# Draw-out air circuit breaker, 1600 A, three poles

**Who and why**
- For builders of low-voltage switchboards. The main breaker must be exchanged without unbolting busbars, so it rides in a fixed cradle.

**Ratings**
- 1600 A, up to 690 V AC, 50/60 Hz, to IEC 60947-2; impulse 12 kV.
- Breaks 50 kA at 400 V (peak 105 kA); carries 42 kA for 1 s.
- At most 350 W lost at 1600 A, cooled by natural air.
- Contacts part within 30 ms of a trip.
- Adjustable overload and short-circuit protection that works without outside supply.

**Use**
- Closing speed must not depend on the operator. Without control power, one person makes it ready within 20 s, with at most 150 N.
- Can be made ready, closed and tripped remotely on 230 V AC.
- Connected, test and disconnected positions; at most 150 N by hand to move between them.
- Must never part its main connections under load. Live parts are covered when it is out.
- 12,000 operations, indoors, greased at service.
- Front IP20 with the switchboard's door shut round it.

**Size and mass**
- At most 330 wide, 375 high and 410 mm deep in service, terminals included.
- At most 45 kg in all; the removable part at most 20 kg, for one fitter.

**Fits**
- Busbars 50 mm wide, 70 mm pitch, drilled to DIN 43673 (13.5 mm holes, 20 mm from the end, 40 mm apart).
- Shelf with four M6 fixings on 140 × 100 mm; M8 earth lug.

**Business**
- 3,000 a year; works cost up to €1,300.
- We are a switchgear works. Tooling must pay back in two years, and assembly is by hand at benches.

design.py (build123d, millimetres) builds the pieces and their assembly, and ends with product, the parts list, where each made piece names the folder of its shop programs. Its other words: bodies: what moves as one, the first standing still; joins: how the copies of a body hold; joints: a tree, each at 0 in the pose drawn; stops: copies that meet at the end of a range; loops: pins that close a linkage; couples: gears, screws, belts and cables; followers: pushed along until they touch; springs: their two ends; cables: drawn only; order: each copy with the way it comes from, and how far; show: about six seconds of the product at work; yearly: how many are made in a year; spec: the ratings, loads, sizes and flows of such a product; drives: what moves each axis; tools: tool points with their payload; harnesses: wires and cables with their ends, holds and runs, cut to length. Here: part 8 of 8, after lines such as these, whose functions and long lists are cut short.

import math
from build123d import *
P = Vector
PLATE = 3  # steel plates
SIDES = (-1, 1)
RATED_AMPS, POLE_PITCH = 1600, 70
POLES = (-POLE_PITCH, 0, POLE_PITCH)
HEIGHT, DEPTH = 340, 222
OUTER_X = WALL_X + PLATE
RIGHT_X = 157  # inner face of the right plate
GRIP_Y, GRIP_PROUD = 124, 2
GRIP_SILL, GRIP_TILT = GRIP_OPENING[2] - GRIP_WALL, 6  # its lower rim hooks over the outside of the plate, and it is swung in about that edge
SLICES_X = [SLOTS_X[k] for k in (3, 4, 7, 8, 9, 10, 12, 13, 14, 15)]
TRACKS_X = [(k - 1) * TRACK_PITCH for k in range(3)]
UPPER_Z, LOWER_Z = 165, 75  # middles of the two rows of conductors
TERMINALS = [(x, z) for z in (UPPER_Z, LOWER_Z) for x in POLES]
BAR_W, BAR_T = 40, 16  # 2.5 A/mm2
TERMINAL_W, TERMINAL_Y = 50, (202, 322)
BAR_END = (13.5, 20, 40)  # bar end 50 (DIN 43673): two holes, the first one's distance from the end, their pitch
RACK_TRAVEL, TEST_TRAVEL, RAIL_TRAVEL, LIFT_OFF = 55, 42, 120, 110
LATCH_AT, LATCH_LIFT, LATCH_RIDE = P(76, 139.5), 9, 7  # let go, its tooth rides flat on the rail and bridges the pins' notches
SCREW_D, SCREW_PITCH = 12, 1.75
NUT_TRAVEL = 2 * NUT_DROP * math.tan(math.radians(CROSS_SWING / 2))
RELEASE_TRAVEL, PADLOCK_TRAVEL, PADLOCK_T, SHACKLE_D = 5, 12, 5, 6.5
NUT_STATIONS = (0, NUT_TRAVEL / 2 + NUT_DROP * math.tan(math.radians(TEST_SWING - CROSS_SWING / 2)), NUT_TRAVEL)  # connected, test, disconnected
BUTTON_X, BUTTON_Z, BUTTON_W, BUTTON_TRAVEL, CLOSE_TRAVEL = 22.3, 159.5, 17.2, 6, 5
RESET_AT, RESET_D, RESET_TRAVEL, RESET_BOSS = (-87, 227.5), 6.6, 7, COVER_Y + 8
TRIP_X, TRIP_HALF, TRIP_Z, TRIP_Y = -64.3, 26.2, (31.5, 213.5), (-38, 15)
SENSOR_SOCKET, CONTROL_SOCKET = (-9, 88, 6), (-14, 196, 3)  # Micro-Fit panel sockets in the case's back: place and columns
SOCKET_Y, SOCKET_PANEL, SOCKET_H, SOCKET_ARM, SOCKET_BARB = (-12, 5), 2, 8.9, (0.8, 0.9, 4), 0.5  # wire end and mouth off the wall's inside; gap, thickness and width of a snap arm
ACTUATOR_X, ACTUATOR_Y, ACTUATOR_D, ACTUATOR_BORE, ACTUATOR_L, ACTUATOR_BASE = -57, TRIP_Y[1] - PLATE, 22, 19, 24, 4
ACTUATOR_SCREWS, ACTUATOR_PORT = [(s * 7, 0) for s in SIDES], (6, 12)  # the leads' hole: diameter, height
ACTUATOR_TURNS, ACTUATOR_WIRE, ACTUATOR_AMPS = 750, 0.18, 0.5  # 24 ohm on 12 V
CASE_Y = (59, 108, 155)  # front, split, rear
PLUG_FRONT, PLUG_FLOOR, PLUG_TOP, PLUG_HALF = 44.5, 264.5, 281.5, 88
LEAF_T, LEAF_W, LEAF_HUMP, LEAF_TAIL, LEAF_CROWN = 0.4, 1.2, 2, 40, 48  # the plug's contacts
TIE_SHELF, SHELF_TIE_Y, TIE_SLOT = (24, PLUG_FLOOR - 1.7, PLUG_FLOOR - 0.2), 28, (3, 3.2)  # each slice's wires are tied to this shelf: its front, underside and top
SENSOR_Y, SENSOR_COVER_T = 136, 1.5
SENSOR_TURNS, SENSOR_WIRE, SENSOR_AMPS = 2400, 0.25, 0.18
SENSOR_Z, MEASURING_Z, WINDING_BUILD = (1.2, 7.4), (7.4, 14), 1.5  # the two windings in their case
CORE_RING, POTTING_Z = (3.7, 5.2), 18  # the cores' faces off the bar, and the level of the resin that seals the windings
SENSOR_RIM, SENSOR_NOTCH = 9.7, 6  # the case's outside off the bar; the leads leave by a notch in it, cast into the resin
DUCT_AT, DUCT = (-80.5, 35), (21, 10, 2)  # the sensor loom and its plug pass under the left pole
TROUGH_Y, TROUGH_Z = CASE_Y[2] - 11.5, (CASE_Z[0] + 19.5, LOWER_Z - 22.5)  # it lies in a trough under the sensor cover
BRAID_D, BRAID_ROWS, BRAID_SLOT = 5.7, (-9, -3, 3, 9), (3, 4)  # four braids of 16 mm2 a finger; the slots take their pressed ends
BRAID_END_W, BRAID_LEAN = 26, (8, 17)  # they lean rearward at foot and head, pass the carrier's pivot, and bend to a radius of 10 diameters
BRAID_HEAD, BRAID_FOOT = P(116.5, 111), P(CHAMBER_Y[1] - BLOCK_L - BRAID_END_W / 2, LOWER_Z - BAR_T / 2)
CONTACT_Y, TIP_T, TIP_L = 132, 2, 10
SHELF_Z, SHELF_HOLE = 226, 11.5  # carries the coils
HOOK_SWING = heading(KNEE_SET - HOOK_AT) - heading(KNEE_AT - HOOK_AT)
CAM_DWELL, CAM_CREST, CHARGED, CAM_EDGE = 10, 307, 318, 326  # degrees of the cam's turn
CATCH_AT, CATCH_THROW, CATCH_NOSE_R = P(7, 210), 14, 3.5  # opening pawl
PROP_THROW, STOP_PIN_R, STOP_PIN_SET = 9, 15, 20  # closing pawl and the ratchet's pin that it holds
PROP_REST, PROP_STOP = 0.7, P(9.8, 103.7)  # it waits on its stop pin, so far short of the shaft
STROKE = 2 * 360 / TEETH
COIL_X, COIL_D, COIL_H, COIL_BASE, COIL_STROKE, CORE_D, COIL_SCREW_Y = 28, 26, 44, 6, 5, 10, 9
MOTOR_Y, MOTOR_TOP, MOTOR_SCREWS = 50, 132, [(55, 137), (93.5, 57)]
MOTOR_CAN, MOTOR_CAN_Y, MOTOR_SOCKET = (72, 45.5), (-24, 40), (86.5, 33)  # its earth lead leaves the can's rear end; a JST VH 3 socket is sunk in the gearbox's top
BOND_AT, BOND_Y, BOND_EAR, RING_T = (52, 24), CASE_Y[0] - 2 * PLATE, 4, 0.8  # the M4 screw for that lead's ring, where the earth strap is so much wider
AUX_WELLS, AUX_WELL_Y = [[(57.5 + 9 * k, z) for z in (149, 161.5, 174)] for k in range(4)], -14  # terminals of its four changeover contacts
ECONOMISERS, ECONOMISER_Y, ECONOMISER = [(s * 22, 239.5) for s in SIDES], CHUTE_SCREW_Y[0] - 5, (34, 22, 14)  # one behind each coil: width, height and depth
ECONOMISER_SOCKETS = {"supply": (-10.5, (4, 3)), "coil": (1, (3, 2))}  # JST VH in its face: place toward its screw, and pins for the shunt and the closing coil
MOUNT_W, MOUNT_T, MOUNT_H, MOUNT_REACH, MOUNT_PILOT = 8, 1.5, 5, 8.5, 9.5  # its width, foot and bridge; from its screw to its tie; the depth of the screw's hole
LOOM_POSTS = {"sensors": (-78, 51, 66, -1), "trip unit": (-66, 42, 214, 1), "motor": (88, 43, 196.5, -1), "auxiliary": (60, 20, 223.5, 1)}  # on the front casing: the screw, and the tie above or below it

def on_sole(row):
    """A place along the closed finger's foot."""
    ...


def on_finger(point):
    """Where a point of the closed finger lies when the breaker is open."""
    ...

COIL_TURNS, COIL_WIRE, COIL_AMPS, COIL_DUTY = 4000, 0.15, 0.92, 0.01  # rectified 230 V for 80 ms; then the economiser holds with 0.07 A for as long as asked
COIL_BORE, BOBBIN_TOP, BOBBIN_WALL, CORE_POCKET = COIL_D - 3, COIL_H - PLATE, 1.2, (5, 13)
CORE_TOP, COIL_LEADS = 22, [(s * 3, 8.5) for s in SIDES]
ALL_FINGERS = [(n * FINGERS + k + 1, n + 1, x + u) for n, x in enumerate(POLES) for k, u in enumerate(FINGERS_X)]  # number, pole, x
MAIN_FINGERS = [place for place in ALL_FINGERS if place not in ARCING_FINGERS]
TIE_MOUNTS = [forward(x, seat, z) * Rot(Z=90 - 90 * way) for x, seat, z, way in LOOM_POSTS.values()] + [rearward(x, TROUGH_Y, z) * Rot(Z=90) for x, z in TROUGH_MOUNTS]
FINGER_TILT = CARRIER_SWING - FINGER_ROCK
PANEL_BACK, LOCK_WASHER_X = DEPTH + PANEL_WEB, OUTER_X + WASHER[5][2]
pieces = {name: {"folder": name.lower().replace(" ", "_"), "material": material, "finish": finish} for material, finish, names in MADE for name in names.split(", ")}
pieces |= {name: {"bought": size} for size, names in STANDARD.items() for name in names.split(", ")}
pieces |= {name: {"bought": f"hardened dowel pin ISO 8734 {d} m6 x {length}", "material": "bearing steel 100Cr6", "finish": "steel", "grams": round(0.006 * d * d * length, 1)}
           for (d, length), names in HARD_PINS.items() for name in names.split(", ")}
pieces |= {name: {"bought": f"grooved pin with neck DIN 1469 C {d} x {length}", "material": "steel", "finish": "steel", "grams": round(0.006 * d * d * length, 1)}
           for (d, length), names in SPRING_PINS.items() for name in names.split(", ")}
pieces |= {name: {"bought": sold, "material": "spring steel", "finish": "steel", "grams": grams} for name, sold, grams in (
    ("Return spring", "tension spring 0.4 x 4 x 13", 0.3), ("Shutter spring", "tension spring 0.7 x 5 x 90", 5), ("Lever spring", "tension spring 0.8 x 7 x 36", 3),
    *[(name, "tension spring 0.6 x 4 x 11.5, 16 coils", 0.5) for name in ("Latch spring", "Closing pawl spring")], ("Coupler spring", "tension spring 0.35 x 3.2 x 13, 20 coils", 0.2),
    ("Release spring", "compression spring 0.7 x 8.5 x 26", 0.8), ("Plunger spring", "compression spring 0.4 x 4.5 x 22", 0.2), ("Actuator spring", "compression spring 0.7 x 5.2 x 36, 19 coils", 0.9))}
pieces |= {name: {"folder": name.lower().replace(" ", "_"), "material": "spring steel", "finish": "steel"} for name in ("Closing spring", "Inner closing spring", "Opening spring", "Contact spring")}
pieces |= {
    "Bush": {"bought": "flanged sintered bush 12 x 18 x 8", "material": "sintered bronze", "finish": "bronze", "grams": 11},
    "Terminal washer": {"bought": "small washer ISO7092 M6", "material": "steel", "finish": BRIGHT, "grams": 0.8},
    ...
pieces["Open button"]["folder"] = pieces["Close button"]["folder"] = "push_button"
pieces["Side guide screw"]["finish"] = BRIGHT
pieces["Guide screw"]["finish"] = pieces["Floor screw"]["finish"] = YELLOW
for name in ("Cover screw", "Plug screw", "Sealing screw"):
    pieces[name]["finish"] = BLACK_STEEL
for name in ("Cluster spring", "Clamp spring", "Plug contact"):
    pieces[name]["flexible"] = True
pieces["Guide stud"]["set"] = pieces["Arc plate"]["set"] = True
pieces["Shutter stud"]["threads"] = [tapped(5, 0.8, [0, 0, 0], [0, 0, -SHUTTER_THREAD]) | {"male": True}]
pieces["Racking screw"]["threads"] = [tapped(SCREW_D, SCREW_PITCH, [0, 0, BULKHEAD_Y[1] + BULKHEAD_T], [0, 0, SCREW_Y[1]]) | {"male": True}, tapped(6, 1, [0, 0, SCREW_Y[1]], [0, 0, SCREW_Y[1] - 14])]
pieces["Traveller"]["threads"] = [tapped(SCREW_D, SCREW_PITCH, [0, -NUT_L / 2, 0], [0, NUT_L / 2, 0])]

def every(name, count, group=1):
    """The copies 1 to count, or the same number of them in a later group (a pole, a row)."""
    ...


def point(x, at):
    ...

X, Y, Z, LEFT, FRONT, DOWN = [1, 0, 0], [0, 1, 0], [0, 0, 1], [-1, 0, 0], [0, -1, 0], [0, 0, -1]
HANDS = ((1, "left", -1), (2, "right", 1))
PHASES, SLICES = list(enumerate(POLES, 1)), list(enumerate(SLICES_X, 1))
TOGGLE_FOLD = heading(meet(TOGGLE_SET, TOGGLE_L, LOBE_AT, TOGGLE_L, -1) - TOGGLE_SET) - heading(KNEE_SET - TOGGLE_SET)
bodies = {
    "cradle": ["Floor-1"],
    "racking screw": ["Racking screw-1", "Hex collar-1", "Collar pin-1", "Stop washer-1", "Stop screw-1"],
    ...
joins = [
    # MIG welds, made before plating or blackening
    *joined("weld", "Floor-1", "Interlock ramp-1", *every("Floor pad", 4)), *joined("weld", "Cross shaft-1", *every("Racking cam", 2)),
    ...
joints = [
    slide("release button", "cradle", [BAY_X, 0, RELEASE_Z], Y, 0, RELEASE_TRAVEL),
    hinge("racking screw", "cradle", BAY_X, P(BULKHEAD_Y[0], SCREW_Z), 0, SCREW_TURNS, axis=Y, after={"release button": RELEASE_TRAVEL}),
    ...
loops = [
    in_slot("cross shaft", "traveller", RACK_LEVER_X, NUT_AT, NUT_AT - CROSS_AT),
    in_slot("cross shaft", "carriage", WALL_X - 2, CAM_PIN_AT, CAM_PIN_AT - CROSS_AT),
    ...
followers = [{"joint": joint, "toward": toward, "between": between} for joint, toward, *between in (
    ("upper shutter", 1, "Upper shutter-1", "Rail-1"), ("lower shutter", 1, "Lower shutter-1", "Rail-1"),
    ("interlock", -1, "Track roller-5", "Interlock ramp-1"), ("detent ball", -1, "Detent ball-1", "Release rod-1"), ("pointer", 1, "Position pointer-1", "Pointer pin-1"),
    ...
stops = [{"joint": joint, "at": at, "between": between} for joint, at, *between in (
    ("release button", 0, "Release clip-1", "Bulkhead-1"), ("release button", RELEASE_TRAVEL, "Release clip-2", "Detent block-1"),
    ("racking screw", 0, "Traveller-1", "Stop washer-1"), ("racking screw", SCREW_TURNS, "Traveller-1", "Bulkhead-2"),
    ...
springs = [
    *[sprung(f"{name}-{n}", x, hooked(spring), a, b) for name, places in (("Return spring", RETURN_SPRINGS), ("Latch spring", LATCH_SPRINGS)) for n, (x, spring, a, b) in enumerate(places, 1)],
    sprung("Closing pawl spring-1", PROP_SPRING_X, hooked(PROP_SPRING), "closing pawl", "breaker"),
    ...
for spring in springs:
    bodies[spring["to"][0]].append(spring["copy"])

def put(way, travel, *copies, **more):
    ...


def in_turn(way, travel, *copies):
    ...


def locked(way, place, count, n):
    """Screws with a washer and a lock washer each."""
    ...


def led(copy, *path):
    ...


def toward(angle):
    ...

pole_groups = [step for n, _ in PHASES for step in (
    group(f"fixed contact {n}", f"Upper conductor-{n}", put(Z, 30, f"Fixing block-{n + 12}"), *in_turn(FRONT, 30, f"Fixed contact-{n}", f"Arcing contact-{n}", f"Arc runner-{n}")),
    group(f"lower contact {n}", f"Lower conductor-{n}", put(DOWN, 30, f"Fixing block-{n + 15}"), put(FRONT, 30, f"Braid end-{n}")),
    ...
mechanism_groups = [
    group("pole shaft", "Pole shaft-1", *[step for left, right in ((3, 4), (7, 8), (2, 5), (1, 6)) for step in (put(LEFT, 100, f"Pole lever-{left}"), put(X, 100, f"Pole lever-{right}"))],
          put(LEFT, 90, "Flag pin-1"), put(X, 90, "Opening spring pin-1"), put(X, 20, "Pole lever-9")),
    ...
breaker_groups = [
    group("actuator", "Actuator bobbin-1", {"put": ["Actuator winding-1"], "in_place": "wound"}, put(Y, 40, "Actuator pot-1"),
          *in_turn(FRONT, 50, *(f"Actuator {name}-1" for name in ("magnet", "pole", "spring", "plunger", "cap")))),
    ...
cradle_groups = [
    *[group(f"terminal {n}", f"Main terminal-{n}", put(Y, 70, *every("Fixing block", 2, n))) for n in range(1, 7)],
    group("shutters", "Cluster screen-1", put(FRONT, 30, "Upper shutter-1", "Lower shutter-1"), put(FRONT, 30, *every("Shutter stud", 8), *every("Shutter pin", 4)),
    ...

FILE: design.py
order = [
    *pole_groups, *mechanism_groups, *breaker_groups, *cradle_groups,
    {"put": ["Floor-1"]}, put(DOWN, 20, *every("Floor pad", 4)), put(Z, 60, "Interlock ramp-1"), *[{"put": every("Floor nut", 4, n), "path": [[-s * 10, 0, 0], [0, 0, 30]]} for n, _, s in HANDS],
    put(Z, 30, "Left earth spring-1", "Right earth spring-1"), put(Z, 30, *every("Earth lock washer", 4)), put(Z, 30, *every("Earth screw", 4)),
    put(Z, 60, "@truck"), put(LEFT, 60, "@left wall"), *locked(LEFT, "Floor", 4, 1),
    put(X, 80, "@bay wall"), *locked(X, "Floor", 4, 2), put(Y, 130, "Rear tie-1"), put(Y, 80, *every("Panel screw", 6), *every("Rear tie screw", 4)),
    put(X, 60, "@racking lever"), put(Z, 220, *every("Hub pin", 2)), put(X, 60, "Position pointer-1"), put(Y, 60, "Pointer clip-1"),
    *in_turn(X, 60, "@racking drive", "@padlock slide", "@rocker", "@right plate"),
    put(X, 40, *every("Bay screw", 4, 2), "Barring anchor-1", "Earth washer-1"), put(X, 40, "Earth bolt-1"), put(Z, 220, "Return spring-1"),
    *[led(f"{hand.title()} grip-1", [-s * 0.5, 0, 4], [-s * 6.5, 0, 0], [0, 0, 120]) | {"turn": {"at": [x, GRIP_Y, GRIP_SILL], "axis": Y, "angle": -s * GRIP_TILT}}
      for (_, hand, s), x in zip(HANDS, (-OUTER_X, RIGHT_X + PLATE))],
    put(Z, 120, "@shield"), put(Z, 30, *every("Shield screw", 2)), put(X, 30, *every("Shield side screw", 2)),
    put(FRONT, 120, "Terminal deck-1"), *[led(screw, [0, 0, -11], [0, 200, 0]) for screw in every("Deck screw", 2)], put(Z, 70, "Terminal label-1", "Switch label-1"),
    put(FRONT, 70, "@column"), put(X, 40, *every("Column screw", 2)), *in_turn(FRONT, 20, "Position plate-1", "Pointer arrow-1"), put(FRONT, 270, "@crank"),
]

TEST_TURNS, OUT_TURNS = (60 * math.floor(6 * (station + 0.1 * (station < NUT_TRAVEL)) / SCREW_PITCH) for station in NUT_STATIONS[1:])  # the lock plate finds two flats of the hexagon
show = [
    {"move": {"charging lever": STROKE, "cam shaft": STROKE}, "seconds": 0.45}, {"move": {"charging lever": 0, "closing pawl": PROP_REST}, "seconds": 0.3},
    {"move": {"cam shaft": CHARGED}, "seconds": 0.6, "steady": True},  # the motor finishes the charge
    {"move": {"trip lever": HOOK_SWING, "toggle": TOGGLE_FOLD}, "seconds": 0.15}, {"move": {"opening pawl": -CATCH_THROW}, "seconds": 0.1},  # the toggle folds and the trip lever latches
    {"move": {"close button": CLOSE_TRAVEL, "closing plunger": COIL_STROKE}, "seconds": 0.2}, {"move": {"closing pawl": PROP_REST + PROP_THROW}, "seconds": 0.05},
    {"move": {"cam shaft": CAM_EDGE + 18, "trip lever": HOOK_SWING, "toggle": 0}, "seconds": 0.25, "steady": True},  # the roller drops off the cam, and the contacts close
    {"move": {"cam shaft": 360}, "seconds": 0.05}, {"move": {"close button": 0, "closing plunger": 0}, "seconds": 0.15},
    {"move": {"reset button": RESET_TRAVEL}, "seconds": 0.2}, {"move": {"opening pawl": 0}, "seconds": 0.05}, {"move": {"trip lever": 0, "toggle": 0}, "seconds": 0.2},  # tripped by a fault
    {"move": {"reset button": 0, "open button": BUTTON_TRAVEL, "shunt plunger": COIL_STROKE}, "seconds": 0.25},
    {"move": {"open button": 0, "shunt plunger": 0, "release button": RELEASE_TRAVEL}, "seconds": 0.25}, {"move": {"racking screw": TEST_TURNS}, "seconds": 1, "steady": True},
    {"move": {"release button": 0}, "seconds": 0.15}, {"move": {"release button": RELEASE_TRAVEL}, "seconds": 0.2},  # locked in the test position, and freed again
    {"move": {"racking screw": OUT_TURNS}, "seconds": 0.3, "steady": True},
    {"move": {"release button": 0, "left latch": -LATCH_LIFT, "right latch": -LATCH_LIFT, "padlock slide": PADLOCK_TRAVEL}, "seconds": 0.3}, {"move": {"rails": RAIL_TRAVEL}, "seconds": 1.1},
]


# Main circuit, 690 V 1600 A from the busbars: upper terminal, cluster, upper conductor, contacts, fingers, braids, lower conductor, cluster, lower terminal.
cables = [{"d": BRAID_D, "finish": "copper", "through": [["breaker", point(x, BRAID_FOOT + P(row, 0)), toward(90 - BRAID_LEAN[0])],
                                                         [f"finger {k}", point(x, on_finger(on_sole(row))), toward(90 - BRAID_LEAN[1] + FINGER_TILT)]]}
          for k, _, x in ALL_FINGERS for row in BRAID_ROWS]

# Controls come from the switchboard through the slices' clamps and tracks to the plug's contacts, in the connected and the test position; no wire leaves the breaker:
#   slice 1: trip unit's standby supply, 24 V DC 0.1 A from a 2 A fuse, and the bus cable's screen; slice 2: its RS-485 line;
#   slices 3 and 4: shunt and closing coil, 230 V AC 0.92 A, each through its economiser; slice 5: spare for an undervoltage release;
#   slice 6: charging motor, 230 V AC 0.35 A, and its limit switch's "charged" signal; slices 7 to 10: the four auxiliary changeover contacts, 230 V 6 A.
#   All 230 V circuits come from 6 A fuses, which their thinnest wire bears.
# Earth: M8 bolt, right plate, posts, inner wall, floor, earth springs, cheeks, earth strap, mechanism with the coils; the motor has a lead to the strap.
# Trip unit: fed by the three supply windings, 0.18 A each, and reads the three measuring windings and the rating plug's resistor; it pulses the trip actuator with 12 V 0.5 A.
# Wires are PTFE, for 600 V: they lie near the poles and the arc chutes, and don't shrink back from the solder. All wiring is hidden
SIGNAL, CONTROL, CONTACT = "AWG24 PTFE", "0.5 mm2 PTFE", "0.75 mm2 PTFE"
SENSOR_CORES = [core for n, colour in enumerate(("brown", "black", "grey"))
                for core in ((f"CT{n}A", colour, SENSOR_AMPS), (f"CT{n}B", "white", SENSOR_AMPS), (f"COIL{n}", "violet", 0.001), ("MID", "orange", 0.001))]  # net, colour, amps; two twisted pairs a pole
CONTROL_CORES = [("+24V", "red", 0.1), ("GND", "black", 0.1), ("SCREEN", "grey", 0.001), ("BUS_A", "white", 0.06), ("BUS_B", "brown", 0.06), ("GND", "black", 0.001)]
ECONOMISER_FACE, LOOM_Z = ECONOMISER_Y - ECONOMISER[2], TIE_SHELF[2] + 1.6


def wire_end(on, by, at, out, row=None, **more):
    return {"on": on, "by": by, "at": list(at), "out": out, **({"row": row} if row else {}), **more}

def mount_tie(number, across_loom):
    """A tie round a loom so thick on a tie mount's bridge."""
    place = Plane(TIE_MOUNTS[number - 1])
    return {"tie": f"Tie mount-{number}", "at": list(place.from_local_coords((0, MOUNT_REACH, MOUNT_H + across_loom / 2))), "along": list(place.y_dir)}


def tails(n, tiers=(0, 1, 2)):
    """The solder tails of slice n."""
    return {f"X{n}{'abc'[tier]}": wire_end(f"Plug contact-{3 * n - 2 + tier}", "solder", (SLICES_X[n - 1] + TRACKS_X[tier], LEAF_TAIL, PLUG_FLOOR + 1), FRONT) for tier in tiers}


def shelf_tie(n):
    return {f"tie {n}": {"tie": "Control plug-1", "at": [SLICES_X[n - 1], SHELF_TIE_Y, LOOM_Z], "along": Y}}


def to_shelf(n, tiers=(0, 1, 2)):
    return [[tail, 10 if tier == 1 else 12, f"tie {n}"] for tier, tail in zip(tiers, tails(n, tiers))]


def socket_end(name, socket, side):
    """At a panel socket's wire end (side 0) or its mouth (1)."""
    u, z, columns = socket
    return wire_end(f"{name} socket-1", f"Micro-Fit 2x{columns}", (TRIP_X + u, TRIP_Y[1] - PLATE + SOCKET_Y[side], z), (FRONT, Y)[side], X)


def trip_unit_tail(name, socket, header, cores, *way):
    """Inside the trip unit, from a panel socket to the board: long enough to be plugged in before the fascia goes on."""
    return {"name": f"{name} tail", "after": "Actuator screw-2",
            "ends": {"socket": socket_end(name, socket, 0) | {"on": "Trip unit case-1", "drawn": f"{name} socket-1"}, "board": {"board": "Trip board-1", "ref": header}},
            "runs": [{"via": ["socket", *way, "board"], "cover": "twisted"}],
            "wires": [[net, f"socket.{k}", f"board.{k}", f"{SIGNAL} {colour}", amps] for k, (net, colour, amps) in enumerate(cores, 1)]}


def sensor_loom():
    """The sensors' leads run along the trough and under the left pole, and rise behind the trip unit to one plug."""
    y, z, (duct_x, duct_z) = TROUGH_Y + MOUNT_H + 2, sum(TROUGH_Z) / 2, DUCT_AT
    outlet = SENSOR_Y + (MEASURING_Z[1] + POTTING_Z) / 2, LOWER_Z - BAR_T / 2 - SENSOR_RIM
    return {"name": "Sensor loom", "after": "@sensor 3",
            "ends": {"plug": socket_end("Sensor", SENSOR_SOCKET, 1) | {"after": "Trip unit screw-2"},
                     **{f"T{n}": wire_end(f"Sensor potting-{n}", "lead", (x, *outlet), DOWN, X, pitch=1.2) for n, x in PHASES}},
            "holds": {"right": mount_tie(6, 2.6), "left": mount_tie(5, 4), "front": mount_tie(1, 4.8),
                      "middle": {"at": [-16, y, z], "along": X}, "duct": {"at": [POLES[0] - 2, y - 2, duct_z + 4], "along": [-0.7, -0.4, -0.6]}},
            "runs": [{"via": ["T3", 52, [POLES[2] - 10, y, z], "right", 42, "middle"], "cover": "twisted"}, {"via": ["T2", 22, "middle"], "cover": "twisted"}, {"via": ["T1", 21, "duct"], "cover": "twisted"},
                     {"via": ["middle", 27, "left", 30, "duct", 120, [duct_x, SENSOR_Y - 6, duct_z], [duct_x, CASE_Y[0] + 2, duct_z], "front", 44, "plug"], "cover": "sleeve"}],
            "wires": [[net, f"T{k // 4 + 1}.{k % 4 + 1}", f"plug.{k + 1}", f"{SIGNAL} {colour}", amps] for k, (net, colour, amps) in enumerate(SENSOR_CORES)]}


def actuator_leads():
    """Straight down through the case's top, to the board."""
    x, y = ACTUATOR_X, ACTUATOR_Y - ACTUATOR_PORT[1]
    return {"name": "Actuator leads", "after": "Actuator screw-2",
            "ends": {"coil": wire_end("Actuator winding-1", "lead", (x, y, RESET_AT[1] - (ACTUATOR_BORE - 1) / 2), DOWN, X, pitch=1.2), "board": {"board": "Trip board-1", "ref": "J4"}},
            "runs": [{"via": ["coil", 90, [x + 7, y + 2, 195], [x + 11, y + 2, 176], [x + 12, y - 4, 168], [x + 12, y - 11, 178], "board"], "cover": "sleeve"}],
            "wires": [["+12V", "coil.1", "board.1", f"{SIGNAL} red", ACTUATOR_AMPS], ["ACTUATOR", "coil.2", "board.2", f"{SIGNAL} black", ACTUATOR_AMPS]]}


def trip_unit_loom():
    """Standby supply and bus: extra-low voltage, kept to the left of all 230 V wires."""
    x, ends = LOOM_POSTS["trip unit"][0], tails(1) | tails(2)
    return {"name": "Trip unit loom", "after": "Plug screw-2", "ends": {**ends, "plug": socket_end("Control", CONTROL_SOCKET, 1)},
            "holds": shelf_tie(1) | shelf_tie(2) | {"fork": {"at": [x + 3, 33, 237], "along": [0.3, -0.2, 0.9]}, "post": mount_tie(2, 3)},
            "runs": [*to_shelf(1), *to_shelf(2), {"via": ["tie 1", 44, [-51, 21, 259], "fork"], "cover": "twisted"}, {"via": ["tie 2", 49, [-42, 19, 259], "fork"], "cover": "twisted"},
                     {"via": ["fork", 14, "post", 38, "plug"], "cover": "twisted"}],
            "wires": [[net, f"{tail}.1", f"plug.{k}", f"{SIGNAL} {colour}", amps] for k, (tail, (net, colour, amps)) in enumerate(zip(ends, CONTROL_CORES), 1)]}


def economiser_end(n, socket):
    (x, z), (u, pins) = ECONOMISERS[n - 1], ECONOMISER_SOCKETS[socket]
    return wire_end(f"{('Shunt', 'Closing')[n - 1]} economiser-1", f"JST VH {pins[n - 1]}", (x - SIDES[n - 1] * u, ECONOMISER_FACE, z), FRONT, Z)


def coil_supply(n, name):
    """Down behind the coils to the economiser on its own side."""
    s, tiers = SIDES[n - 1], (0, 2)
    ends = tails(n + 2, tiers)
    return {"name": f"{name} supply", "after": "Plug screw-2", "ends": {**ends, "plug": economiser_end(n, "supply") | {"keyed": "by its length: a misplaced plug leaves another without a socket"}}, "holds": shelf_tie(n + 2),
            "runs": [*to_shelf(n + 2, tiers), {"via": [f"tie {n + 2}", 58, [s * 7, 20, 260], [s * 16, 25, 254], [s * 29, 23, 250], [s * 33, 21, 243], "plug"], "cover": "twisted"}],
            "wires": [[f"{name.upper()}_{net}", f"{tail}.1", f"plug.{pin}", f"{CONTROL} {colour}", COIL_AMPS] for tail, net, pin, colour in zip(ends, "LN", (1, ECONOMISER_SOCKETS["supply"][1][n - 1]), ("red", "blue"))]}


def coil_leads(n, name):
    """Up through the bobbin's two bushes, and down behind the pot to the economiser."""
    s, top = SIDES[n - 1], SHELF_Z + COIL_H
    ends = {f"A{k}": wire_end(f"Coil winding-{n}", "solder", (s * (COIL_X + x), y, SHELF_Z + BOBBIN_TOP - BOBBIN_WALL), Z, after=f"Coil winding-{n}") for k, (x, y) in enumerate(COIL_LEADS, 1)}
    return {"name": f"{name} coil leads", "after": f"Coil cap-{n}",
            "ends": {**ends, "plug": economiser_end(n, "coil") | {"fitted_in_place": True, "after": "Economiser screw-2", "keyed": "by its length"}},
            "holds": {"pair": {"at": [s * COIL_X, 16.5, top - 2], "along": Z}},
            "runs": [*[[lead, 20, [s * (COIL_X + 0.6 * x), 12.5, top + 5], "pair"] for lead, (x, _) in zip(ends, COIL_LEADS)], {"via": ["pair", 40, [s * (COIL_X - 5), 16, 250], "plug"], "cover": "sleeve"}],
            "wires": [[f"{name.upper()}_{lead}", f"{lead}.1", f"plug.{pin}", f"{CONTROL} {colour}", COIL_AMPS]
                      for lead, pin, colour in zip(ends, (1, ECONOMISER_SOCKETS["coil"][1][n - 1]), ("red", "black"))]}


def motor_loom():
    """Behind the auxiliary loom, and down past the end of the pole shaft."""
    x, ends = LOOM_POSTS["motor"][0], tails(6)
    return {"name": "Motor loom", "after": "Plug screw-2", "ends": {**ends, "plug": wire_end("Charging motor-1", "JST VH 3", (*MOTOR_SOCKET, MOTOR_TOP), Z, Y)},
            "holds": shelf_tie(6) | {"post": mount_tie(3, 3.4)},
            "runs": [*to_shelf(6), {"via": ["tie 6", 120, [34, 21, 261], [48, 28, 253], [70, 36, 244], [x - 2, 36, 222], "post", 52, "plug"], "cover": "sleeve"}],
            "wires": [[net, f"{tail}.1", f"plug.{k}", f"{CONTROL} {colour}", amps]
                      for k, (tail, (net, colour, amps)) in enumerate(zip(ends, (("MOTOR_L", "red", 0.45), ("CHARGED", "violet", 0.1), ("MOTOR_N", "blue", 0.35))), 1)]}


def motor_earth():
    (x, z), y = MOTOR_CAN, MOTOR_CAN_Y[1]
    return {"name": "Motor earth", "after": "Motor screw-2",
            "ends": {"motor": wire_end("Charging motor-1", "lead", (x + 8, y, z + 4), Y), "stud": wire_end("Earth strap-1", "ring M4", (BOND_AT[0], BOND_Y, BOND_AT[1]), X, FRONT)},
            "runs": [["motor", 41, [x + 8, y + 9, z - 10], "stud"]], "wires": [["PE", "motor.1", "stud.1", f"{CONTACT} green-yellow"]]}


def auxiliary_loom():
    """Twelve wires, each marked with its terminal's number: together to the post, then a branch to each contact's three tabs."""
    x, contacts = LOOM_POSTS["auxiliary"][0], list(enumerate(AUX_WELLS, 7))
    ends, wires, runs = {}, [], [{"via": ["upper", 10, "post", 35, "lower"], "cover": "spiral"}]
    holds = {"upper": {"at": [x, 11, 243], "along": Z}, "post": mount_tie(4, 8.4), "lower": {"at": [x + 5, -8, 208], "along": [0.3, -0.9, -0.3]}}
    for n, wells in contacts:
        ends |= tails(n)
        holds |= shelf_tie(n) | {f"fan {n}": {"at": [wells[0][0], -32, 187], "along": Z}}
        runs += [*to_shelf(n), [f"tie {n}", (35, 32, 32, 35)[n - 7], "upper"], {"via": ["lower", (36, 34, 36, 40)[n - 7], f"fan {n}"], "cover": "ties"}]
        for k, (tail, (u, z), (pin, colour)) in enumerate(zip(tails(n), wells, ((2, "grey"), (1, "black"), (4, "red")))):  # break contact, common, make contact
            terminal = f"{n - 6}{pin}"
            ends[f"S{terminal}"] = wire_end("Auxiliary switch-1", "spade 4.8", (u, AUX_WELL_Y, z), FRONT, X)
            runs.append([f"fan {n}", (46, 31, 17)[k], *[[u, 2.5 * k - 36, z + 8]] * (k < 2), f"S{terminal}"])
            wires.append([f"AUX{terminal}", f"{tail}.1", f"S{terminal}.1", f"{CONTACT} {colour}", 6])
    return {"name": "Auxiliary loom", "after": "Plug screw-2", "ends": ends, "holds": holds, "runs": runs, "wires": wires}


harnesses = [
    trip_unit_tail("Sensor", SENSOR_SOCKET, "J1", SENSOR_CORES, 95, [TRIP_X - 9, -9, 76], [TRIP_X + 2, -10, 66], [TRIP_X + 13, -10, 78], [TRIP_X + 13, -10, 102]),
    trip_unit_tail("Control", CONTROL_SOCKET, "J2", CONTROL_CORES, 90, [TRIP_X - 14, -9, 182], [TRIP_X - 2, -10, 170], [TRIP_X + 9, -10, 180], [TRIP_X + 11, -11, 196]),
    actuator_leads(), sensor_loom(), motor_earth(),
    *[harness(n, name) for harness in (coil_leads, coil_supply) for n, name in ((1, "Shunt"), (2, "Closing"))],
    trip_unit_loom(), motor_loom(), auxiliary_loom(),
]

product = {
    "name": "Draw-out air circuit breaker, 3 poles, 1600 A",
    "yearly": 3000,
    "pieces": pieces, "bodies": bodies, "joins": joins, "joints": joints, "loops": loops, "followers": followers, "stops": stops, "springs": springs,
    "couples": [{"follows": "traveller", "drive": "racking screw", "ratio": -SCREW_PITCH / 360, "between": ["Traveller-1", "Racking screw-1"]}],
    "cables": cables, "harnesses": harnesses,
    "tools": [{"on": f"Finger tip-{(len(MAIN_FINGERS) + 1) // 2}", "at": point(0, on_finger(P(CONTACT_Y, UPPER_Z))), "payload_kg": 0}],  # the moving main contact
    "drives": [{"joint": "cam shaft", "by": ["Charging motor-1", "Motor output-1"], "rated": 12, "peak": 25, "speed": 72, "brake": False},
               {"joint": "reset button", "by": ["Actuator pot-1", "Actuator plunger-1"], "rated": 18, "peak": 28, "speed": 1500, "brake": False},  # outward only; a finger resets it
               *[{"joint": name, "by": [f"Coil pot-{n}", f"Coil plunger-{n}"], "rated": 33, "peak": 130, "speed": 500, "brake": False} for n, name in ((1, "shunt plunger"), (2, "closing plunger"))]],
    "order": order, "show": show,
    "spec": {"volts": 690, "amps": RATED_AMPS, "hz": 50, "ka": 50, "bil_kv": 12, "watts_lost": 300, "cooling": "AN",
             "ip": "IP20",  # from the front; the rear terminals are bare inside the switchboard
             "grams": 38000,
             "size": [298, None, HEIGHT],
             "mates": [[f"Main terminal-{n}", "bar end 50", [x, TERMINAL_Y[1] - BAR_END[1] - BAR_END[2] / 2, z + BAR_T / 2], Z] for n, (x, z) in enumerate(TERMINALS, 1)],
             "work": [{"drive": "cam shaft", "by": "motor", "out": "guide rod", "travel": 24, "newtons": 1100, "rated": 12000}],  # against both closing springs
             "loads": [{"joint": "charging lever", "newtons": 250},
                       {"on": "Main terminal-2", "newtons": 2600, "way": X, "at": [0, (PANEL_BACK + TERMINAL_Y[1]) / 2, UPPER_Z]}],  # a short circuit of 105 kA peak
             "swap": {"pull": FRONT, "grip": "Pull pin-1", "release": "left latch", "live": False, "tools": True}},
}
